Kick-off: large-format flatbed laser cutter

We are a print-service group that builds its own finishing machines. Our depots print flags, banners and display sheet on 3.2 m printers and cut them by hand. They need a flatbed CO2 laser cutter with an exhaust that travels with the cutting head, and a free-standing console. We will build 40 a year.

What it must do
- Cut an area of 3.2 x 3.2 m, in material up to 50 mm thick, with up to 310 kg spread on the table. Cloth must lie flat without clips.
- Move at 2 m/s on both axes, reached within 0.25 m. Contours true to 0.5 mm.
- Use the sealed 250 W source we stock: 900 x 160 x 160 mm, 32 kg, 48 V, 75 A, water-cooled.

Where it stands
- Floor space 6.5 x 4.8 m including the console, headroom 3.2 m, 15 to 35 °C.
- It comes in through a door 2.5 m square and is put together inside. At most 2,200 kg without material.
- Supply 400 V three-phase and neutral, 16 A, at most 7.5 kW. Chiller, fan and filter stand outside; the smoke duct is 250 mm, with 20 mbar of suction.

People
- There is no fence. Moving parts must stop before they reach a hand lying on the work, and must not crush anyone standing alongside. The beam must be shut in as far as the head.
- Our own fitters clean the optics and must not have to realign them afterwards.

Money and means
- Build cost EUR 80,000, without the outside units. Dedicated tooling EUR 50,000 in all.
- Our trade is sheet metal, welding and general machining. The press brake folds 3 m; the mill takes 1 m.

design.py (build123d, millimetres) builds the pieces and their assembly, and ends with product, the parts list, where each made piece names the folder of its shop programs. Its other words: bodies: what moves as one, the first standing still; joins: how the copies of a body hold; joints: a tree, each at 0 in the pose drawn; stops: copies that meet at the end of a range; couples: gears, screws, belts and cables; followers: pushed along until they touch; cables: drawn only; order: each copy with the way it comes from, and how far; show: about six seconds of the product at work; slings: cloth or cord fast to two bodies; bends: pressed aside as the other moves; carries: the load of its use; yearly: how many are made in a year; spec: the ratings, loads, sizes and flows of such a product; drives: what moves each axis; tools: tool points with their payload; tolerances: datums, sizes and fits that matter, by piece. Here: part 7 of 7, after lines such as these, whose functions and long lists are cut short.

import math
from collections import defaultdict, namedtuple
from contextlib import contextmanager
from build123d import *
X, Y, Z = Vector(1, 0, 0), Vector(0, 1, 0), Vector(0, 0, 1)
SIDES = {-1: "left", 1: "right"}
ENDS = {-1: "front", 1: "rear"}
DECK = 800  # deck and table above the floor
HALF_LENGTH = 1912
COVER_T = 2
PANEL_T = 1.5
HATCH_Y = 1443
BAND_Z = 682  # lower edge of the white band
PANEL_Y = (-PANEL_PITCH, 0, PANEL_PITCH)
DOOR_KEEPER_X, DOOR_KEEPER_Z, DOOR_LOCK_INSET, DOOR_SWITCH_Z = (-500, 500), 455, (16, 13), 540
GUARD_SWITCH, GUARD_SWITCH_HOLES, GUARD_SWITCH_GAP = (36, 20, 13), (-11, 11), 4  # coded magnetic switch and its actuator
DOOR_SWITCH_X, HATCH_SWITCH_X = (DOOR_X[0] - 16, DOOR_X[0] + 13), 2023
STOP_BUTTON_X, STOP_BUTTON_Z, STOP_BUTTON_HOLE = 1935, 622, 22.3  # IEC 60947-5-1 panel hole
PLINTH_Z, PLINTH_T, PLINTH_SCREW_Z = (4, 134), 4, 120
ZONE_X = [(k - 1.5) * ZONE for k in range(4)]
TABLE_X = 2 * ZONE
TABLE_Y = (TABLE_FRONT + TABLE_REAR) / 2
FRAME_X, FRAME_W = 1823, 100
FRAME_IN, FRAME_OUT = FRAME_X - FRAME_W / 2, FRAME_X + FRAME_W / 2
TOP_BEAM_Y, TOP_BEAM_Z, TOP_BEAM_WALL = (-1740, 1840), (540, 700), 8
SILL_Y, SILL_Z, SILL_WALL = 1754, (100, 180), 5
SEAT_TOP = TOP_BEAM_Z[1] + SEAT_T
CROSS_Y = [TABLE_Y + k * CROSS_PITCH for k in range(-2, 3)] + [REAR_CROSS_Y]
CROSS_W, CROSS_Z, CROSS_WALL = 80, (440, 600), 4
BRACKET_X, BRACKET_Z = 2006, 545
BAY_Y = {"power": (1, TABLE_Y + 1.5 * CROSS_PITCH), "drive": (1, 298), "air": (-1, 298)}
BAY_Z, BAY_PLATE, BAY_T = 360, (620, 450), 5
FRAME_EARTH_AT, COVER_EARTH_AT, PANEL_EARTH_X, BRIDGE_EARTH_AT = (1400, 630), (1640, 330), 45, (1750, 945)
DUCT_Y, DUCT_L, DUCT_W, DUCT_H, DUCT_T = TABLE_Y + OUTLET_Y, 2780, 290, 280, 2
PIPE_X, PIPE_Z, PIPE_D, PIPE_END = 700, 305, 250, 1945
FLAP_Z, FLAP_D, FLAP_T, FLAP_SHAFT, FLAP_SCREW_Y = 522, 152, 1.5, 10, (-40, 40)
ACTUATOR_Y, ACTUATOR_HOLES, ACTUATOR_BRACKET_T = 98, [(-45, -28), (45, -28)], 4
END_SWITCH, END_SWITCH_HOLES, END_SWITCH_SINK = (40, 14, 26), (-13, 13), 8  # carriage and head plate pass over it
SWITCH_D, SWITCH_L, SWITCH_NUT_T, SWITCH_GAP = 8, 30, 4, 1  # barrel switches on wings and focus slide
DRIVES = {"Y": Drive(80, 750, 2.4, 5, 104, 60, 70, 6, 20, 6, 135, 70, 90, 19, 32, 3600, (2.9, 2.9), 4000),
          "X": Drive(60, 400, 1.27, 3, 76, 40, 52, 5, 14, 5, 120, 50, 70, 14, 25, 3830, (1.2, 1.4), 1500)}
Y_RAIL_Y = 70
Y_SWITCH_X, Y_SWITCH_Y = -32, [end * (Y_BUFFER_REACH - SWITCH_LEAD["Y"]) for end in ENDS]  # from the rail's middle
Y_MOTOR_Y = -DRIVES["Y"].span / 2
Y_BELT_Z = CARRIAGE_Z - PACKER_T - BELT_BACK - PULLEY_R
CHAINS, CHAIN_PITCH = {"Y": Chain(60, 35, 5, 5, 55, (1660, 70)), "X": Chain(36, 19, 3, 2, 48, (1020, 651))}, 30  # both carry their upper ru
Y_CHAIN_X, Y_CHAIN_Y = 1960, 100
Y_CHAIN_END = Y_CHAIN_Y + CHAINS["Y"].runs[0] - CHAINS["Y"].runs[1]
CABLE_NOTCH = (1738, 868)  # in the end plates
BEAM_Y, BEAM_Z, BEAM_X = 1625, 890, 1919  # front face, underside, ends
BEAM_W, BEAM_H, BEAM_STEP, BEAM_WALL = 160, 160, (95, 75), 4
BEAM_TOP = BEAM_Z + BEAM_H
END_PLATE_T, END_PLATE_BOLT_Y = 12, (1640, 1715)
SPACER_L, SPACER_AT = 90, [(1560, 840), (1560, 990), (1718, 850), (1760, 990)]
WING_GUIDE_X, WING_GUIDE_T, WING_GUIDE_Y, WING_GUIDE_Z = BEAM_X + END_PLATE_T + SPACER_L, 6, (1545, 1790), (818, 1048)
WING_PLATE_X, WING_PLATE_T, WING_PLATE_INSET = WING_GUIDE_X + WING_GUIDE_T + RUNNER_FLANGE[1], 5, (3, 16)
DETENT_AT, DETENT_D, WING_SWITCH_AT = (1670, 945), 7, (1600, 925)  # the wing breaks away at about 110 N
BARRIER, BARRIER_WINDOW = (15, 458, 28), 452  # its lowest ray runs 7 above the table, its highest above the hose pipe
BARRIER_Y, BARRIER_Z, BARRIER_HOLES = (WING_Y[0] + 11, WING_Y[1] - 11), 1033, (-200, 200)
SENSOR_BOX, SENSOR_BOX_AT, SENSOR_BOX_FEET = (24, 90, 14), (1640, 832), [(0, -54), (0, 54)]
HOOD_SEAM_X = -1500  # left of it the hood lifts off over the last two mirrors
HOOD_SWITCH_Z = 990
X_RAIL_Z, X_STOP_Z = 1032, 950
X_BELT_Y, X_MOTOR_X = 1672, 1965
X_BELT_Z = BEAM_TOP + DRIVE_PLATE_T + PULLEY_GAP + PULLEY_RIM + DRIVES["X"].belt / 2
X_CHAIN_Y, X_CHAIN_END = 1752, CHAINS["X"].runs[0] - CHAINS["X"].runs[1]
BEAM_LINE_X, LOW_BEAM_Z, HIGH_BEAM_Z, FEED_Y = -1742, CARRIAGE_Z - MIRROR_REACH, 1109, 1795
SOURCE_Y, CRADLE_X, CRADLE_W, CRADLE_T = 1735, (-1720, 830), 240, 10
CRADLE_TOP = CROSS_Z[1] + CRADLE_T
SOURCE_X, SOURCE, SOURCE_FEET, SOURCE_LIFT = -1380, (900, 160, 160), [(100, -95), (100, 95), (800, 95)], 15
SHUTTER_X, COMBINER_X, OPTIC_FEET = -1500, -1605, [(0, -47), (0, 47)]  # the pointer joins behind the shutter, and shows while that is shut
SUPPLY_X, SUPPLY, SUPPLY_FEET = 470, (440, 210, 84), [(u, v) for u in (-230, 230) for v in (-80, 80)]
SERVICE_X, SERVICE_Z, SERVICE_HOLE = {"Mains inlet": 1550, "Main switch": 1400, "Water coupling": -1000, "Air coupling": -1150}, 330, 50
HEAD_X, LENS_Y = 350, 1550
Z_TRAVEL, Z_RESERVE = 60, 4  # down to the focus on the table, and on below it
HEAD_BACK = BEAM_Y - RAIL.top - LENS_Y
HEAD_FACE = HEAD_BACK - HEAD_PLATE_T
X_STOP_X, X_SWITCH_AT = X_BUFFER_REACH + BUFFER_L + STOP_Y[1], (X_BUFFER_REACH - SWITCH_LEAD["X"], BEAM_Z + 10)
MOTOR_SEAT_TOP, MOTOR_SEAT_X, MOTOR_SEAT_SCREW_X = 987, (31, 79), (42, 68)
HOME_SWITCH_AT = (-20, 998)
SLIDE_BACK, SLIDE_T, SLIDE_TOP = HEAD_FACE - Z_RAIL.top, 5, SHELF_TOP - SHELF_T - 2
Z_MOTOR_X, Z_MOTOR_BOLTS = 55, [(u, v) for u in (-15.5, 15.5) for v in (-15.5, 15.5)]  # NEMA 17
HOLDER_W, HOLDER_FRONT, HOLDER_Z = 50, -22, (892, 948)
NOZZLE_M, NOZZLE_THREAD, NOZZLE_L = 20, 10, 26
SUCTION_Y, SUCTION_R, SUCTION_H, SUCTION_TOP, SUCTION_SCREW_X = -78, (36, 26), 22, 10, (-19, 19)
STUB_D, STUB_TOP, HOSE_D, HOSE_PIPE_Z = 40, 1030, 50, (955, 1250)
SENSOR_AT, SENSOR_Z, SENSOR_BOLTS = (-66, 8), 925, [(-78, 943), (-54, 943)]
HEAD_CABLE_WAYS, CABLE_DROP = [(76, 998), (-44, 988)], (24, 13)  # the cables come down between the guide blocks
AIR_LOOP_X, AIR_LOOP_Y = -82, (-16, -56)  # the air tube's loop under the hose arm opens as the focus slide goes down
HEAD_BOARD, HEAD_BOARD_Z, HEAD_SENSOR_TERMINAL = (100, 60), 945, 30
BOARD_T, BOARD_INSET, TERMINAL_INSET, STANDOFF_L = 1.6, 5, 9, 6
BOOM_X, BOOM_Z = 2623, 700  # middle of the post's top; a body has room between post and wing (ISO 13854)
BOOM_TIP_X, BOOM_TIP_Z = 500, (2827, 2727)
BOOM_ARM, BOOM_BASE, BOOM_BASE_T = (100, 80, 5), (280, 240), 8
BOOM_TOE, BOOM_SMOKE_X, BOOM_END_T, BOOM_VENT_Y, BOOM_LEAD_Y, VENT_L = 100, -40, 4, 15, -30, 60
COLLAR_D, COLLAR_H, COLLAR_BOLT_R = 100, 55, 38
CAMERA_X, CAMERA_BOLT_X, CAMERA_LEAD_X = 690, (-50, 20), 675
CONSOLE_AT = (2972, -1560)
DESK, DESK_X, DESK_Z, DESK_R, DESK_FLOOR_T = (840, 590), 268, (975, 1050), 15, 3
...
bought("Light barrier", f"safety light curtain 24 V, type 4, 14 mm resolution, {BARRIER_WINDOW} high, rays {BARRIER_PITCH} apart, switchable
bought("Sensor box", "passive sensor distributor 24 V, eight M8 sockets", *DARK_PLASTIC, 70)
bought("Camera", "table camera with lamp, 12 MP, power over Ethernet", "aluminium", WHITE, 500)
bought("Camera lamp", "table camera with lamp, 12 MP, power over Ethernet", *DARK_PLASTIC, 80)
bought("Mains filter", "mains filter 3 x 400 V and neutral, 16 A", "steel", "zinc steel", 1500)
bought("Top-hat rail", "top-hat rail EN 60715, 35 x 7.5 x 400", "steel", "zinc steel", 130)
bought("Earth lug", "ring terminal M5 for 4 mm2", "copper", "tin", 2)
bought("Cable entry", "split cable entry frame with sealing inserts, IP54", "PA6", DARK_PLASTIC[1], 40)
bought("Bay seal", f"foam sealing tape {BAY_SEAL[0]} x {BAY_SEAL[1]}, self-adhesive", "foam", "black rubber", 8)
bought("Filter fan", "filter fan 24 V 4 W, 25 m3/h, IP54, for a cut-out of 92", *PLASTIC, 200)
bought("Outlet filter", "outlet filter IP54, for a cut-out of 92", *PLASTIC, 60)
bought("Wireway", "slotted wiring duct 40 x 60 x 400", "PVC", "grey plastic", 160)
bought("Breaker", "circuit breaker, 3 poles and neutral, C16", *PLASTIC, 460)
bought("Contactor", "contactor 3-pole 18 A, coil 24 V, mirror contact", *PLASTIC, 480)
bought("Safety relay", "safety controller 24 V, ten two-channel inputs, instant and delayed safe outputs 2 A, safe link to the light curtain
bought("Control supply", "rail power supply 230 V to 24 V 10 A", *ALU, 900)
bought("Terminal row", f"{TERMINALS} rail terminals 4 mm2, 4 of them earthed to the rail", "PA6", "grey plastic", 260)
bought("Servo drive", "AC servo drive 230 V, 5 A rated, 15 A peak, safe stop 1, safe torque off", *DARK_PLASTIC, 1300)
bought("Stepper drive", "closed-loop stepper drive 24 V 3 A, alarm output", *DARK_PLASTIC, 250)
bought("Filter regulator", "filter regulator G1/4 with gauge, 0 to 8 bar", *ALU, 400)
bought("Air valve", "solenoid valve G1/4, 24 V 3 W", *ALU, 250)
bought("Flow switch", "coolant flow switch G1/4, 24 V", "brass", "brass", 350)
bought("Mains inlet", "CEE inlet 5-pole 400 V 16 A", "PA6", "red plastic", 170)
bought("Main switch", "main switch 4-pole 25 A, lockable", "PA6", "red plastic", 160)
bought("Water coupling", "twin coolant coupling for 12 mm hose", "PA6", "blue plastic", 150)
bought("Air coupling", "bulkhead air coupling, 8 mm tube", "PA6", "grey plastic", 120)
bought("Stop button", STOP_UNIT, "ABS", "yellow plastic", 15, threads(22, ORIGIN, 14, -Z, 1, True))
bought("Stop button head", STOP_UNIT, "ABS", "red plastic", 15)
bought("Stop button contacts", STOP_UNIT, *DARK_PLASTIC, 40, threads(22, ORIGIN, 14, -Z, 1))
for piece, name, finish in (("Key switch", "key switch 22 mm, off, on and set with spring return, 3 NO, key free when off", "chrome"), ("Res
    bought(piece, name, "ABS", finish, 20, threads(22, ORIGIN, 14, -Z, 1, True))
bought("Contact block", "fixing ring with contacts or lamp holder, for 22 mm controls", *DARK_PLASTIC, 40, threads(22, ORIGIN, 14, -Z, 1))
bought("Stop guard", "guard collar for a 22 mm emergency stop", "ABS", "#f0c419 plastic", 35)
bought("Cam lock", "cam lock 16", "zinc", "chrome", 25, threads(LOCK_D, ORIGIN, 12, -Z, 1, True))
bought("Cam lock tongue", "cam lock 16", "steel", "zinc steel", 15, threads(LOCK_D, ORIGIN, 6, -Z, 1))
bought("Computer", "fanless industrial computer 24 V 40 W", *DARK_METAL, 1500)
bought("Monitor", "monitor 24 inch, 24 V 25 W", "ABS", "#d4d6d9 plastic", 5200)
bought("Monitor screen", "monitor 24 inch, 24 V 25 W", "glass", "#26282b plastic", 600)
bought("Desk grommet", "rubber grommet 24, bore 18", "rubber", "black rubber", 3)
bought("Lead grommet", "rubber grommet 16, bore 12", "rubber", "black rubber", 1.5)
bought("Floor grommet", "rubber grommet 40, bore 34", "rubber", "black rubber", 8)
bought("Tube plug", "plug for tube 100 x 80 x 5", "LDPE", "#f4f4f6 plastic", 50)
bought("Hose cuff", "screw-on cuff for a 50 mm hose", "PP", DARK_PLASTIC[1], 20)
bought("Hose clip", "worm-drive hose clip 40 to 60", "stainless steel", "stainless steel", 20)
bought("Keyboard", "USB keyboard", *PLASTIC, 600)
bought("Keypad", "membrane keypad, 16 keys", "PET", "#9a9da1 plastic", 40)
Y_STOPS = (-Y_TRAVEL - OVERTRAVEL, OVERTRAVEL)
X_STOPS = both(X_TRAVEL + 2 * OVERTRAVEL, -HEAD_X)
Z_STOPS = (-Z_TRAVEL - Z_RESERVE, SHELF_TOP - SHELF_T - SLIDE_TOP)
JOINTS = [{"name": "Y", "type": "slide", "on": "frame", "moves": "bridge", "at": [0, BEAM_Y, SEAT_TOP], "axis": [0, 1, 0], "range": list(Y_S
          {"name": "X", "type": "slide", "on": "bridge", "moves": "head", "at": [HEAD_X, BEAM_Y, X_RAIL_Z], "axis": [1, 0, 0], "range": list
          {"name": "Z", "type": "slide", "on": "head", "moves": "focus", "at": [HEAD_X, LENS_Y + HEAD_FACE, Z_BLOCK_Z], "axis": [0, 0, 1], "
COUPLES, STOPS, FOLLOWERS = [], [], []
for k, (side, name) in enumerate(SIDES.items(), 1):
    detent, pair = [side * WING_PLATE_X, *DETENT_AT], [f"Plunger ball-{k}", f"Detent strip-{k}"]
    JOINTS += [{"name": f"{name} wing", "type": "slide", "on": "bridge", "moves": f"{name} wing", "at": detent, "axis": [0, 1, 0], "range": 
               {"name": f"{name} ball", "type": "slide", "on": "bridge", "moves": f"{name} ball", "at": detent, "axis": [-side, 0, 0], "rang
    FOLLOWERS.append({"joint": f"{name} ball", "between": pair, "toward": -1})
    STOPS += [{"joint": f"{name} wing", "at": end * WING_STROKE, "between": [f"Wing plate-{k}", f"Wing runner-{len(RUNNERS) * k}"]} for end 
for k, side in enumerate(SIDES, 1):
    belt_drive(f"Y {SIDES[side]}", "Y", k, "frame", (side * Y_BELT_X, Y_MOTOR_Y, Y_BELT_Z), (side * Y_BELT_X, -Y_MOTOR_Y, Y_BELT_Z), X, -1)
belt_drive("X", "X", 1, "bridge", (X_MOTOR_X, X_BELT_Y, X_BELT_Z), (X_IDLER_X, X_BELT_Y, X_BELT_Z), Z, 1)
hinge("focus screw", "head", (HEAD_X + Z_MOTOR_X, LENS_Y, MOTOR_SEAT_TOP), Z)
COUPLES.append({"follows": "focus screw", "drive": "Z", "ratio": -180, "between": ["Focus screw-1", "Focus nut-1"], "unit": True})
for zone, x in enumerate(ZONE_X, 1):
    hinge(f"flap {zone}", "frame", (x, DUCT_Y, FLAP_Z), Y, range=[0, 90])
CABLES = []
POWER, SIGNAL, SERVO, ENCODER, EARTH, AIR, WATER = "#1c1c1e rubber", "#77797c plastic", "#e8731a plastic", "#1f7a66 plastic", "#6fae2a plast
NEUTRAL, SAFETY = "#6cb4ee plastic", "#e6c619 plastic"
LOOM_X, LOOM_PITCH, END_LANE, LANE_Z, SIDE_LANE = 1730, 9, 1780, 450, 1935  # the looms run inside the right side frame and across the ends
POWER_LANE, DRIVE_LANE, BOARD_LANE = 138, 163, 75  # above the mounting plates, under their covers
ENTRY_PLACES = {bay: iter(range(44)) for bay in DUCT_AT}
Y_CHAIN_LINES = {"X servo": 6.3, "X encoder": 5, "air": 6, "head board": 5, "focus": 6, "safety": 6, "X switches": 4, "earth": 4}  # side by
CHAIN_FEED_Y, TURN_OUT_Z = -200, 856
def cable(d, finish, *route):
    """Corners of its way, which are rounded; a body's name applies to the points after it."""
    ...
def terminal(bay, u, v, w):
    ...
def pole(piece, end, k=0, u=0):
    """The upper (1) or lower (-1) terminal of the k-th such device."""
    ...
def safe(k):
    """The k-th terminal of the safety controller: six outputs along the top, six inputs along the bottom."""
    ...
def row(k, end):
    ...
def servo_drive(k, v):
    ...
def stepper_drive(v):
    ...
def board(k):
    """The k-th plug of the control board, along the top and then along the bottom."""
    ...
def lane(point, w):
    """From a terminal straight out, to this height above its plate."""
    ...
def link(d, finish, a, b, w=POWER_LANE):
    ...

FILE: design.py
def leave(point, w=POWER_LANE):
    """From a terminal to the next free place in its bay's cable entry, and through that into the loom."""
    bay = "power" if w == POWER_LANE else "drive"
    column, tier = divmod(next(ENTRY_PLACES[bay]), 4)
    over = terminal(bay, ENTRY_AT[0] + LOOM_PITCH * (column - 5), ENTRY_AT[1] + LOOM_PITCH * (tier - 1.5), w)
    return lane(point, w) + [over, (LOOM_X - LOOM_PITCH * column, *over[1:])]


def along(route, y):
    return route + [(route[-1][0], y, route[-1][2])]


def across(route, x):
    return route + [(x, *route[-1][1:])]


def rise(route, z):
    return route + [(*route[-1][:2], z)]


def round_end(route, end, x):
    """From the loom to that end of the machine, and across it to x."""
    start, _, z = route[-1]
    route = along(route, end * (END_LANE + z - BAY_Z - ENTRY_AT[1]))
    return route if x > TABLE_X - 100 else across(rise(route, LANE_Z + LOOM_X - start), x)


def over_cradle(route, x, z):
    return rise(along(round_end(route, 1, x), SOURCE_Y + CRADLE_W / 2 + 20), z)


def earth_lug(name):
    """The last stretch of a wire into this lug."""
    return [tuple((EARTHS[name] * Pos(x, 0, 3)).position) for x in (-55, -20)]


def chain_bend(r):
    """The corners of a half circle: ahead of the bend's middle, and above it."""
    return [(r / cos(22.5) * cos(angle), r / cos(22.5) * cos(angle - 90)) for angle in (-67.5, -22.5, 22.5, 67.5)]


def y_chain(line, finish, route, *onward):
    """From inside the frame through the Y chain, up through the outer slot between the cable clamps, and out toward the wing."""
    chain, sizes, k = CHAINS["Y"], list(Y_CHAIN_LINES.values()), list(Y_CHAIN_LINES).index(line)
    d, x = sizes[k], Y_CHAIN_X - (sum(sizes) + len(sizes) - 1) / 2 + sum(sizes[:k]) + k + sizes[k] / 2
    low, turn = CHAIN_FLOOR["Y"] + chain.height / 2, Y_CHAIN_Y + chain.runs[0]
    high, grip = low + 2 * chain.radius, (BEAM_X + (END_PLATE_T - d / 2 if k % 2 else d / 2), CABLE_NOTCH[0] + 5 + 7 * (k // 2))
    feed = rise(across(rise(along(route, CHAIN_FEED_Y - LOOM_PITCH * k), LANE_Z + 30), x), low)
    cable(d, finish, *feed, (x, Y_CHAIN_Y, low), "bridge", *[(x, turn + u, low + chain.radius + v) for u, v in chain_bend(chain.radius)], (x, Y_CHAIN_END - 80, high), (x, Y_CHAIN_END - 80, high + 50),
          (x, grip[1], high + 50), (*grip, DECK - 35), (*grip, TURN_OUT_Z), (BEAM_X + 50, grip[1], TURN_OUT_Z), *onward)


def on_head(*points):
    return [(HEAD * Pos(point)).position for point in points]


def to_head(k):
    """From the right end plate through the X chain, over the belt, and down behind the head plate."""
    chain, x, step_y, over = CHAINS["X"], BEAM_X + 41 + 9 * k, BEAM_Y + BEAM_STEP[0] + 6, BEAM_TOP + 8 + 8 * k
    y, low, end = X_CHAIN_Y + 9 * (k - 1), CHAIN_FLOOR["X"] + chain.height / 2, HEAD_X - 68 + 9 * k
    return [(x, step_y + 11, BEAM_Z + 30), (x, step_y + 11, over), (BEAM_X - 50, step_y + 11, over), (BEAM_X - 140, step_y, low + 30 + 8 * k), (-130, step_y, low + 30 + 8 * k), (-130, y, low), (0, y, low),
            "head", *[(chain.runs[0] + u, y, low + chain.radius + v) for u, v in chain_bend(chain.radius)], (end, y, low + 2 * chain.radius), (end, X_BELT_Y + 35, X_BELT_Z + 32),
            *on_head((end - HEAD_X, HEAD_BACK + 5, X_BELT_Z + 48), (7 * (k - 1), HEAD_BACK + 5, X_BELT_Z + 48), (7 * (k - 1), HEAD_BACK + 5, X_RAIL_Z - (40 if k > 1 else 49)))]


def wire_bays():
    between = lambda d, finish, a, b, w=DRIVE_LANE: cable(d, finish, *leave(a), *leave(b, w)[::-1])
    for k in range(3):
        between(7, POWER, row(11 + k, -1), servo_drive(k, -50))
        link(5, SIGNAL, board(k), servo_drive(k, 50), DRIVE_LANE)
        link(3, SIGNAL, board(4 if k < 2 else 10), servo_drive(k, 40), DRIVE_LANE)
        link(5, SAFETY, servo_drive(k, 28), servo_drive(k + 1, 4) if k < 2 else stepper_drive(12), DRIVE_LANE)
    between(5, SAFETY, safe(0), servo_drive(0, 4))
    between(5, SAFETY, safe(1), stepper_drive(-30))
    between(5, SIGNAL, row(0, -1), board(9), BOARD_LANE)
    between(4, SIGNAL, safe(2), board(17), BOARD_LANE)
    between(4, SIGNAL, safe(6), board(6), BOARD_LANE)
    link(5, SIGNAL, board(3), stepper_drive(35))
    link(3, SIGNAL, board(10), stepper_drive(24))
    link(9, POWER, terminal("power", FILTER_AT[0], 55, FILTER[2] + 10), pole("Breaker", 1, u=9))
    link(8, POWER, pole("Breaker", -1, u=-9), pole("Contactor", 1))
    link(8, POWER, pole("Contactor", -1), pole("Contactor", 1, 1))
    link(8, POWER, pole("Contactor", -1, 1), row(12, 1))
    link(4, NEUTRAL, pole("Breaker", -1, u=27), row(17, 1))
    link(4, POWER, pole("Breaker", -1, u=9), pole("Control supply", -1))
    link(4, NEUTRAL, row(18, 1), pole("Control supply", -1, u=20))
    link(6, SIGNAL, pole("Control supply", 1), row(2, 1))
    link(4, SIGNAL, row(4, 1), safe(7))
    for k in range(2):
        link(4, SAFETY, safe(3), pole("Contactor", 1, k, -15))
    u, v = [middle - FAN_CUTOUT / 2 + 2 for middle in FAN_AT["Filter fan"]]
    for bay, start in (("power", pole("Control supply", 1, u=20)), ("drive", board(9))):
        link(4, SIGNAL, start, terminal(bay, u, v, BAY_POST_L + PANEL_T - FAN_DEPTH), POWER_LANE - 6)


def wire_supply():
    back, inlet, switch = HALF_LENGTH - 45, SERVICE_X["Mains inlet"], SERVICE_X["Main switch"]
    gaps = {bay: y + BAY_PLATE[0] / 2 + 12 for bay, (_, y) in BAY_Y.items()}  # between a plate and the next post
    cable(4, EARTH, *along(leave(row(23, -1)), END_LANE + 20), (inlet, END_LANE + 20, SERVICE_Z - 12), (inlet, back, SERVICE_Z - 12))
    cable(11, POWER, *along(leave(terminal("power", FILTER_AT[0], -55, FILTER[2] + 10)), back - 100), (switch, back - 100, SERVICE_Z - 10), (switch, back, SERVICE_Z - 10))
    cable(11, POWER, (inlet, back, SERVICE_Z + 10), (inlet, back - 80, SERVICE_Z + 10), (switch, back - 80, SERVICE_Z + 10), (switch, back, SERVICE_Z + 10))
    cable(4, EARTH, *lane(row(22, -1), 65), (FRAME_IN + 65, *earth_lug("plate")[0][1:]), *earth_lug("plate"))
    cable(4, EARTH, *across(along(leave(row(22, 1)), gaps["power"]), FRAME_OUT + 20), (FRAME_OUT + 20, FRAME_EARTH_AT[0], TOP_BEAM_Z[0] - 20), *earth_lug("frame"))
    cable(4, EARTH, *along(leave(row(21, -1)), END_LANE + 80), (TABLE_X + 100, END_LANE + 80, COVER_EARTH_AT[1]), *earth_lug("cover"))
    for y, end, bay in zip(PANEL_Y[1:], ENDS, ("drive", "power")):
        cable(4, EARTH, *rise(across(along(leave(row(20, end)), gaps[bay]), earth_lug(y)[0][0]), PLINTH_Z[1]), *earth_lug(y))
    x, y = WING_GUIDE_X - 16, CABLE_NOTCH[0] + 26
    y_chain("earth", EARTH, leave(row(23, 1)), (x, y, TURN_OUT_Z), (x, y, earth_lug("bridge")[0][2]), *earth_lug("bridge"))


def wire_source():
    top, back, high, low = CRADLE_TOP + SUPPLY[2] + 10, SOURCE_X + SOURCE[0], CRADLE_TOP + SOURCE_LIFT + 120, CRADLE_TOP + SOURCE_LIFT + 40
    cable(9, POWER, *over_cradle(leave(row(15, -1)), SUPPLY_X, top + 65), (SUPPLY_X, SOURCE_Y, top + 65), (SUPPLY_X, SOURCE_Y, top))
    for y in both(90, SOURCE_Y):
        cable(10, POWER, (SUPPLY_X, y, top), (SUPPLY_X, y, top + 70), (back + 200, y, high), (back + 16, y, high))
    for d, finish, route, y in ((6, SIGNAL, leave(board(5), BOARD_LANE), SOURCE_Y - 3), (4, SAFETY, leave(safe(4)), SOURCE_Y + 3)):
        cable(d, finish, *over_cradle(route, back + 40 + 10 * d, high + 25), (back + 40 + 10 * d, y, high + 25), (back + 50, y, high), (back + 16, y, high))
    for d, finish, route, x in ((5, SAFETY, leave(safe(5)), SHUTTER_X), (4, SIGNAL, leave(board(6), BOARD_LANE), COMBINER_X)):
        cable(d, finish, *over_cradle(route, x, LOW_BEAM_Z), (x, FEED_Y + 35, LOW_BEAM_Z))
    wall, water, air, behind, ahead = HALF_LENGTH - 45, SERVICE_X["Water coupling"], SERVICE_X["Air coupling"], SOURCE_Y + 145, END_LANE - 10
    port = lambda piece, u: terminal("air", AIR_SET[piece][0] + u, AIR_SET[piece][1], 30)
    beside = lambda point, y, x=SIDE_LANE: across(along([point], point[1] + y), -x)
    cable(12, WATER, (water + 10, wall, SERVICE_Z), (water + 10, ahead, SERVICE_Z), (back + 200, ahead, SERVICE_Z), (back + 200, behind, LANE_Z), (back + 200, behind, low),
          (back + 200, SOURCE_Y - 45, low), (back + 25, SOURCE_Y - 45, low))
    cable(12, WATER, *across(along(beside(port("Flow switch", -33), 55), ahead + 50), back + 120), (back + 120, behind, LANE_Z + 60), (back + 120, behind, low), (back + 120, SOURCE_Y + 45, low), (back + 25, SOURCE_Y + 45, low))
    cable(12, WATER, *beside(port("Flow switch", 33), -70, SIDE_LANE + 20), (-SIDE_LANE - 20, ahead, SERVICE_Z), (water - 10, ahead, SERVICE_Z), (water - 10, wall, SERVICE_Z))
    cable(8, AIR, *beside(port("Filter regulator", -33), 60, SIDE_LANE - 25), (25 - SIDE_LANE, ahead + 25, SERVICE_Z + 25), (air, ahead + 25, SERVICE_Z + 10), (air, wall, SERVICE_Z + 10))
    cable(8, AIR, port("Filter regulator", 33), port("Air valve", -33))
    feed = across(along(beside(port("Air valve", 33), -30, SIDE_LANE - 25), CHAIN_FEED_Y - 2 * LOOM_PITCH), TABLE_X - 50)
    (x, z), (near, far), upper, lower = HEAD_CABLE_WAYS[1], AIR_LOOP_Y, HOLDER_Z[1], HOLDER_Z[0] + 18
    y_chain("air", AIR, feed, *to_head(0), *on_head((x - 2.5, HEAD_BACK + 19, z - 2), (x - 2.5, near, z), (x - 2.5, near, upper), (AIR_LOOP_X, mid(AIR_LOOP_Y), upper)),
            "focus", *on_head((AIR_LOOP_X, far, lower), (0, far, lower), (0, HOLDER_FRONT - 14, lower)))
    for k, piece in enumerate(("Air valve", "Flow switch")):
        coil = terminal("air", AIR_SET[piece][0], AIR_SET[piece][1] + 60, 28)
        cable(4, SIGNAL, *along(across(rise(along(leave(board(7), BOARD_LANE), BAY_Y["air"][1] + BAY_PLATE[0] / 2 + 15 + 9 * k), coil[2] + 40 + 9 * k), coil[0]), coil[1]), coil)


def wire_axes():
    drive = DRIVES["Y"]
    for k, side in enumerate(SIDES):
        for d, finish, v, plug in ((7, SERVO, -30, 44), (5, ENCODER, -10, 14)):
            x, z = side * (FRAME_OUT - drive.box_l - drive.motor_l + plug), Y_BELT_Z - drive.size / 2 - 12
            cable(d, finish, *round_end(leave(servo_drive(k, v), DRIVE_LANE), -1, x), (x, Y_MOTOR_Y, z - 60), (x, Y_MOTOR_Y, z))
        for end, y in zip(ENDS, Y_SWITCH_Y):
            x, down, z = side * (FRAME_X + Y_SWITCH_X - 3), TOP_BEAM_Y[end > 0] + end * 10, SEAT_TOP + 5
            cable(3, SIGNAL, *round_end(leave(board(8 if end > 0 else 11), BOARD_LANE), end, x), (x, down, TOP_BEAM_Z[0] - 10), (x, down, z), (x, Y_RAIL_Y + y + end * END_SWITCH[0] / 2, z))
    drive = DRIVES["X"]
    for line, finish, v, plug in (("X servo", SERVO, -30, 44), ("X encoder", ENCODER, -10, 14)):
        z, x, front = BEAM_TOP - drive.box_l - drive.motor_l + plug, X_MOTOR_X + 44, X_BELT_Y - drive.size / 2 - 12
        y_chain(line, finish, leave(servo_drive(2, v), DRIVE_LANE), (x, CABLE_NOTCH[0] + 5, z), (x, front - 40, z), (X_MOTOR_X, front - 40, z), (X_MOTOR_X, front, z))
    (x, z), plug_y, edge = HEAD_CABLE_WAYS[0], HEAD_BACK + STANDOFF_L + BOARD_T + 5, HEAD_BOARD_Z + HEAD_BOARD[1] / 2 - 2
    y_chain("focus", POWER, leave(stepper_drive(-10), DRIVE_LANE), *to_head(2),
            *on_head((x, HEAD_BACK + 19, z), (x, HEAD_FACE - 10, z), (Z_MOTOR_X + 70, 30, z + 8), (Z_MOTOR_X + 70, 0, MOTOR_SEAT_TOP + 32), (Z_MOTOR_X + 28, 0, MOTOR_SEAT_TOP + 32)))
    y_chain("head board", SIGNAL, leave(board(12), BOARD_LANE), *to_head(1), *on_head((x - 8, plug_y, edge + 10), (x - 8, plug_y, HEAD_BOARD_Z), (HEAD_BOARD[0] / 2 - 2, plug_y, HEAD_BOARD_Z)))
    (way_x, way_z), (x, y) = HEAD_CABLE_WAYS[1], SENSOR_AT
    cable(4, SIGNAL, "head", *on_head((x, y, SENSOR_Z + 30), (x, y, way_z + 30), (way_x + 3, y, way_z + 30), (way_x + 3, y + 10, way_z), (way_x + 3, plug_y, way_z), (-HEAD_SENSOR_TERMINAL - 4, plug_y, edge)))
    (x, z), tail = HOME_SWITCH_AT, SLIDE_BACK + SWITCH_GAP + SWITCH_L
    cable(3, SIGNAL, "head", *on_head((x, tail, z), (x, tail + 10, z), (x - 6, plug_y, edge + 12), (x - 6, plug_y, edge)))
    for zone, x in enumerate(ZONE_X):
        route = rise(along(leave(board(13 + zone // 2), BOARD_LANE), CROSS_Y[4] - 90), FLAP_Z - 52 + 6 * zone)
        cable(5, SIGNAL, *along(across(route, x), DUCT_Y + ACTUATOR_Y + 46))


def wire_bridge():
    low, step_y = SENSOR_BOX_AT[1] - 10, BEAM_Y + BEAM_STEP[0] + 13
    socket = lambda side, k: [(side * (WING_GUIDE_X - SENSOR_BOX[2] - x), SENSOR_BOX_AT[0] + 8 * (k - 3.5), z) for x, z in ((10, SENSOR_BOX_AT[1]), (24 + 3 * k, SENSOR_BOX_AT[1]))]
    toward = lambda side, k, y: socket(side, k) + [(socket(side, k)[1][0], y, low)]
    y_chain("safety", SAFETY, leave(safe(8)), *toward(1, 6, step_y - 8)[::-1])
    y_chain("X switches", SIGNAL, leave(board(16), BOARD_LANE), *toward(1, 7, step_y - 8)[::-1])
    over_end = lambda side, k, y: rise(toward(side, k, y), BEAM_TOP + 35) + [(side * (BEAM_X - 50), y, BEAM_TOP + 35)]
    along_step = lambda side: over_end(side, 4, step_y) + [(side * (BEAM_X - 140), step_y - 7, BEAM_TOP - 18)]
    cable(5, SAFETY, "bridge", *along_step(1), *along_step(-1)[::-1])
    x, wall = switch_pair(-HOOD_SEAM_X, -1)[0], BEAM_Y + BEAM_W - GUARD_SWITCH[2]
    cable(4, SAFETY, "bridge", *over_end(-1, 3, step_y + 8), (140 - BEAM_X, step_y + 8, HOOD_SWITCH_Z), (x, step_y + 8, HOOD_SWITCH_Z), (x, wall, HOOD_SWITCH_Z))
    for side, name in SIDES.items():
        x = side * (WING_PLATE_X - 16)
        for end, k, y, clear in zip(ENDS, (0, 5), BARRIER_Y, WING_GUIDE_Y):  # a loop leaves the wing its stroke
            cable(4, SAFETY, "bridge", *toward(side, k, clear + end * 15), (x, clear + end * 15, BARRIER_Z - 40), f"{name} wing", (x, y - end * 60, BARRIER_Z - 40), (x, y - end * 60, BARRIER_Z - 150), (x, y - end * BARRIER[0] / 2, BARRIER_Z - 150))
        tail = side * (WING_GUIDE_X + WING_GUIDE_T - SWITCH_L)
        cable(3, SAFETY, "bridge", *socket(side, 2), (tail - side * 20, *WING_SWITCH_AT), (tail, *WING_SWITCH_AT))
        y, z, front = BEAM_Y - 10, X_SWITCH_AT[1], SPACER_AT[0][0] - 30
        cable(3, SIGNAL, "bridge", *across(rise(toward(side, 1, front), z - 30), side * (BEAM_X - 30)), (side * (BEAM_X - 30), y, z), (side * (X_SWITCH_AT[0] + END_SWITCH[0] / 2), y, z))


def wire_guards():
    button = lambda side, end, u: [(side * STOP_BUTTON_X + u, end * (HALF_LENGTH - PANEL_T - y), z) for y, z in ((44, STOP_BUTTON_Z), (75, STOP_BUTTON_Z), (75, LANE_Z - 5))]
    x, y, _ = button(1, 1, 5)[-1]
    cable(5, SAFETY, *across(along(leave(safe(9)), y), x), *button(1, 1, 5)[::-1])
    for (side, end), (next_side, next_end) in (((1, 1), (-1, 1)), ((-1, 1), (-1, -1)), ((-1, -1), (1, -1))):
        cable(5, SAFETY, *button(side, end, -5), *button(next_side, next_end, 5)[::-1])
    z, edge = BAND_Z + COVER_T + GUARD_SWITCH[2] / 2, HALF_LENGTH - COVER_T - GUARD_SWITCH[2]
    hatch = lambda side, end, v: [(side * x, end * (switch_pair(HATCH_Y)[0] - 13 + v), z) for x, z in ((HATCH_SWITCH_X - GUARD_SWITCH[1] / 2, z), (BRACKET_X - 6, z), (BRACKET_X - 6, BRACKET_Z - 15), (SIDE_LANE + 10, LANE_Z + 10))]
    door = lambda side, z: [(side * DOOR_SWITCH_X[0], y, DOOR_SWITCH_Z + z) for y in (edge, edge - 52)]
    to_end = lambda side, end, v: along(hatch(side, end, v), end * (edge - 52))
    cable(4, SAFETY, *along(leave(safe(10)), hatch(1, 1, -3)[-1][1]), *hatch(1, 1, -3)[::-1])
    for side in SIDES:
        cable(4, SAFETY, *across(to_end(side, 1, 3), side * DOOR_SWITCH_X[0]), *door(side, -5)[::-1])
    cable(4, SAFETY, *door(1, 5), *door(-1, 5)[::-1])
    cable(4, SAFETY, *hatch(-1, 1, -3), *hatch(-1, -1, -3)[::-1])
    cable(4, SAFETY, *to_end(-1, -1, 3), *to_end(1, -1, 3)[::-1])
    return button(1, -1, -5)

def wire_console(last_button):
    gap_x, desk = FRAME_OUT + PLINTH_T + 4, lambda *points: [(DESK_TOP * Pos(point)).position for point in points]
    side_of_computer, deep = COMPUTER_AT[0] - COMPUTER[0] / 2, DESK_FLOOR_T + 25 - long(DESK_Z)

    def to_desk(start, k):
        y, v = CONSOLE_AT[1] + 160 + 9 * k, 5.1 * (k - 2.5)
        return [*start, (start[-1][0], y, SILL_Z[1] + 60), (gap_x, y, SILL_Z[1] + 60), (gap_x, y, 3), (CONSOLE_AT[0] - 500, y, 3), (CONSOLE_AT[0] - 200, CONSOLE_AT[1] + v, 3),
                (CONSOLE_AT[0], CONSOLE_AT[1] + v, 3), (CONSOLE_AT[0], CONSOLE_AT[1] + v, 60), *desk((COLUMN_TOP_X - DESK_X, v, deep - 80), (COLUMN_TOP_X - DESK_X, v, deep + 10))]

    under = lambda spot, end, y: desk((spot[0], spot[1] + end * y, -36), (spot[0], spot[1] + end * 19, -36))
    for k, start in enumerate((last_button, leave(safe(9)))):
        cable(5, SAFETY, *to_desk(start, k), *desk((COLUMN_TOP_X - DESK_X - 60, DESK_BUTTON[1] + 70 * (2 * k - 1), deep)), *under(DESK_BUTTON, 2 * k - 1, 60))
    key, reset, lamp = DESK_CONTROLS.values()
    cable(5, SAFETY, *to_desk(leave(safe(11)), 2), *under(lamp, -1, 50))
    for a, b, end in ((lamp, reset, 1), (reset, key, -1)):
        cable(5, SAFETY, *under(a, end, 45)[::-1], *under(b, end, 45))
    for k, start in enumerate((leave(row(3, -1)), leave(board(15), BOARD_LANE)), 3):
        cable(5, POWER, *to_desk(start, k), *desk((side_of_computer - 60, 30 * k - 120, deep), (side_of_computer, 30 * k - 120, deep)))
    hole_y, back_of_computer = GROMMET_AT[1], lambda x: [(x, COMPUTER[1] / 2, deep), (x, COMPUTER[1] / 2 + 60, deep)]
    cable(6, POWER, *desk(*back_of_computer(COMPUTER_AT[0] - 60), (4, hole_y, deep), (4, hole_y, 60), (4, hole_y - 30, 120), (4, MONITOR_AT[1] + 38, 130)))
    cable(3, SIGNAL, *desk(*back_of_computer(COMPUTER_AT[0] - 30), (-5, hole_y, deep), (-5, hole_y, 12), (60, hole_y, 2), (160, hole_y - 10, 2), (160, KEYBOARD_AT[1] + 110, 2), (160, KEYBOARD_AT[1] + 70, 10)))
    cable(3, SIGNAL, *desk((side_of_computer, -55, deep), (side_of_computer - 60, -55, deep), (*KEYPAD_AT, deep), (*KEYPAD_AT, 0)))
    centre = [((a[0] + b[0]) / 2 + BOOM_X, TABLE_Y, (a[1] + b[1]) / 2 + BOOM_Z) for a, b in zip(boom_line(0), boom_line(1))]
    arm, inside, aside = BOOM_ARM_TOP - BOOM_ARM[1] / 2, LOOM_X + 10, TABLE_Y + BOOM_LEAD_Y
    cable(5, SIGNAL, (CAMERA_LEAD_X, TABLE_Y, BOOM_TIP_Z[1]), (CAMERA_LEAD_X, TABLE_Y, mid(BOOM_TIP_Z)), *centre[2::-1], (BOOM_FOOT_X, TABLE_Y, BOOM_ARM_TOP + 40), (BOOM_FOOT_X, TABLE_Y, arm),
          (FRAME_OUT, aside, arm), (inside, aside, arm), *to_desk([(inside, aside - 150, SILL_Z[1] + 60)], 5), *desk((side_of_computer - 60, 30, deep), (side_of_computer, 30, deep)))


def hang_hose():
    """The travelling exhaust: a stretch hose from the pipe on the head to its cuff in the boom's collar, and a plain one from the boom's arm to the duct. Both are drawn at their bore"""
    start, end = [(place * Pos(0, 0, VENT_L)).position for place in (BOOM_OUTLET, DUCT_INLET)]
    cable(HOSE_D, POWER, start, (end.X, start.Y, start.Z), (end.X, end.Y - 400, end.Z), end)
    points = [("frame", (BOOM_TIP_X, TABLE_Y, BOOM_TIP_Z[1] - COLLAR_H + 40), -Z), ("frame", (BOOM_TIP_X, TABLE_Y, BOOM_TIP_Z[1] - COLLAR_H - 10), -Z), ("frame", (512, -40, 2497), Vector(0.1, 0.38, -0.92)),
              ("frame", (537, 90, 2304), Vector(0.1, 0.69, -0.72)), ("head", (416, 1300, 1457), Vector(-0.28, 0.8, -0.54)), ("head", (HEAD_X, LENS_Y + SUCTION_Y, HOSE_PIPE_Z[1]), -Z)]
    CABLES.append({"d": HOSE_D, "finish": "#1c1c1e rubber", "through": [[on, list(point), list(way)] for on, point, way in points]})


wire_bays()
wire_supply()
wire_source()
wire_axes()
wire_bridge()
wire_console(wire_guards())
hang_hose()

product = {
    "name": "Large-format flatbed CO2 laser cutter",
    "yearly": 40,
    "pieces": PIECES,
    "bodies": {"frame": [], **{name: names for name, names in BODIES.items() if name != "frame"}},
    "joins": JOINS,
    # Carriage plates, legs, saddles and beam are screwed up square; each pair of dowel holes is then reamed through both pieces, which stay a marked set
    "tolerances": {"together": [["Carriage plate left", "Leg"], ["Carriage plate right", "Spring leg"], ["Leg", "Saddle"], ["Spring leg", "Saddle"], ["Saddle", "Bridge beam"]]},
    "joints": JOINTS,
    "couples": COUPLES,
    "followers": FOLLOWERS,
    "slings": [["Bellows-1", "frame", "bridge"]],
    "bends": [[lip, "Neck tube-1"] for lip in ("Front lip-1", "Rear lip-1")],
    # The end switches lie a braking distance before the buffers: an axis that reaches one sooner than its count says is braked there, and the buffers meet only homing speed.
    # The two at the rear square the bridge at each homing; the focus slide homes on its own switch.
    "stops": [{"joint": "Y", "at": Y_STOPS[0], "between": ["Carriage plate left-1", "Buffer-1"]},
              {"joint": "Y", "at": Y_STOPS[1], "between": ["Carriage plate left-1", "Buffer-2"]},
              {"joint": "X", "at": X_STOPS[0], "between": ["Head plate-1", "Buffer-5"]},
              {"joint": "X", "at": X_STOPS[1], "between": ["Head plate-1", "Buffer-6"]},
              {"joint": "Z", "at": Z_STOPS[0], "between": ["Focus guide block-1", "Stop pin-1"]},
              {"joint": "Z", "at": Z_STOPS[1], "between": ["Focus slide-1", "Shelf-1"]}, *STOPS],
    # Y: two servos, each 2.4 N m x 5 x 0.96 / 25.5 mm; X: 1.27 N m x 3 x 0.96 / 25.5 mm; both peak at three times that
    "drives": [{"joint": "Y", "by": ["Y servo-1", "Y servo rotor-1"], "rated": 900, "peak": 2700, "speed": 2000},
               {"joint": "X", "by": ["X servo-1", "X servo rotor-1"], "rated": 140, "peak": 420, "speed": 2000},
               {"joint": "Z", "by": ["Focus motor-1", "Focus screw-1"], "rated": 200, "peak": 200, "speed": 20},
               *[{"joint": f"flap {zone}", "by": [f"Flap actuator-{zone}", f"Flap actuator hub-{zone}"], "rated": 2, "peak": 2, "speed": 30} for zone in range(1, 5)]],
    "tools": [{"on": "Nozzle-1", "at": [HEAD_X, LENS_Y, HOLDER_Z[0] - NOZZLE_L], "payload_kg": 1}],
    # 400 V, 3 x 16 A and neutral: inlet, main switch, filter, breaker, two contactors in series, terminal row; from there the three servo drives (230 V, a phase and neutral each) and the source's supply.
    # 48 V 100 A: source supply to the laser source, two 25 mm2 leads.
    # 24 V 10 A: control supply (phase and neutral, ahead of the contactors); to safety controller, control board, both fans and the console's computer and monitor. 5 V and 3.3 V are made on the boards.
    # Y left, Y right and X servos (4.2 A rated, 13 A peak at most): servo drives 1 to 3 (5 A, 15 A), each by an orange motor cable and a green encoder cable.
    # Focus motor and its encoder (1.5 A): stepper drive (3 A), one hybrid cable through both energy chains. No axis has a brake; the focus screw locks itself.
    # Each of the four drives has step, direction and enable from the control board, and an alarm line back to it.
    # Flap actuators, pointer and air valve: open-collector outputs of the control board, a cable each. Flow switch, end switches and the source's ready line: its inputs.
    # Height sensor and focus home switch: head board, which talks RS-485 to the control board through both chains. Computer: RS-485 to the control board. Camera: network cable down the boom to the computer, which also feeds it.
    # Safety controller (yellow cables), inputs in two channels: five stop buttons; the switches of four hatches and two doors; light curtains, wing switches and hood switch, by the sensor boxes;
    # the drives' ready contacts in series; the shutter's position contacts; the contactors' mirror contacts; key switch and reset button. The control board can only ask it for the shutter.
    # Its outputs, with no processor of the boards between: at once the shutter's coil, the source's interlock, the stepper drive's 24 V and safe stop 1 of all three servo drives; after 0.3 s their torque and both contactors; the emission lamp.
    # Curtain 10 ms, controller 8 ms, drive 2 ms and 105 of braking stop the bridge from 2 m/s in 145: the curtains lead head and hood by 165 and 193.
    # A wing's switch trips within 9 and takes 20 ms, so that the bridge stops in 174; the wings give way by 180.
    # For a sheet 7 thick or more, each turn of the key to "set" has the safety controller blank one more ray from below, by a link in the curtains' cables. Only rays that the sheet reaches are blanked; the next one then runs at most 10 above the sheet, and sees a hand on it.
    # The console shows the step, and turning the key off brings all rays back.
    # Earth: inlet to the terminal row, and from there a wire each to the power plate, frame, rear cover, bridge and the two panels over the switchgear; motors and supplies by a core of their cables.
    "cables": CABLES,
    "order": OPEN_STEPS[0],
    "carries": [{"on": [f"Table grid-{k}" for k in range(1, 13)], "newtons": 3040}],
    "spec": {"grams": 1900000, "volts": 400, "watts": 7500,
             # Only the room under the lens holds the assist air; the switchgear's covers bear no more than their fans give
             "loads": [{"in": "Lens holder-1", "bar": 4}, {"in": "Bay cover-1", "bar": 0.001}, {"in": "Bay cover-2", "bar": 0.001}],
             # The fan outside draws the air, so that the pressure is under the room's
             "flows": [{"of": "air", "bar": 0.02, "in": [ZONE_X[2], DUCT_Y, CROSS_Z[1] - 15], "out": [PIPE_X, PIPE_END - 15, PIPE_Z], "open": {"flap 3": 90}, "bore": 60}]},
    "show": [{"move": {"Y": -2350, "X": -55, "Z": -Z_TRAVEL, "flap 2": 90, "flap 3": 90}, "seconds": 3},
             {"move": {"X": -745}, "seconds": 0.6},
             {"move": {"Y": -450, "X": -665}, "seconds": 1.1, "steady": True},
             {"move": {"Y": -30, "X": -55}, "seconds": 0.5, "steady": True},
             {"move": {"Y": -2350}, "seconds": 1.3, "steady": True}],
}
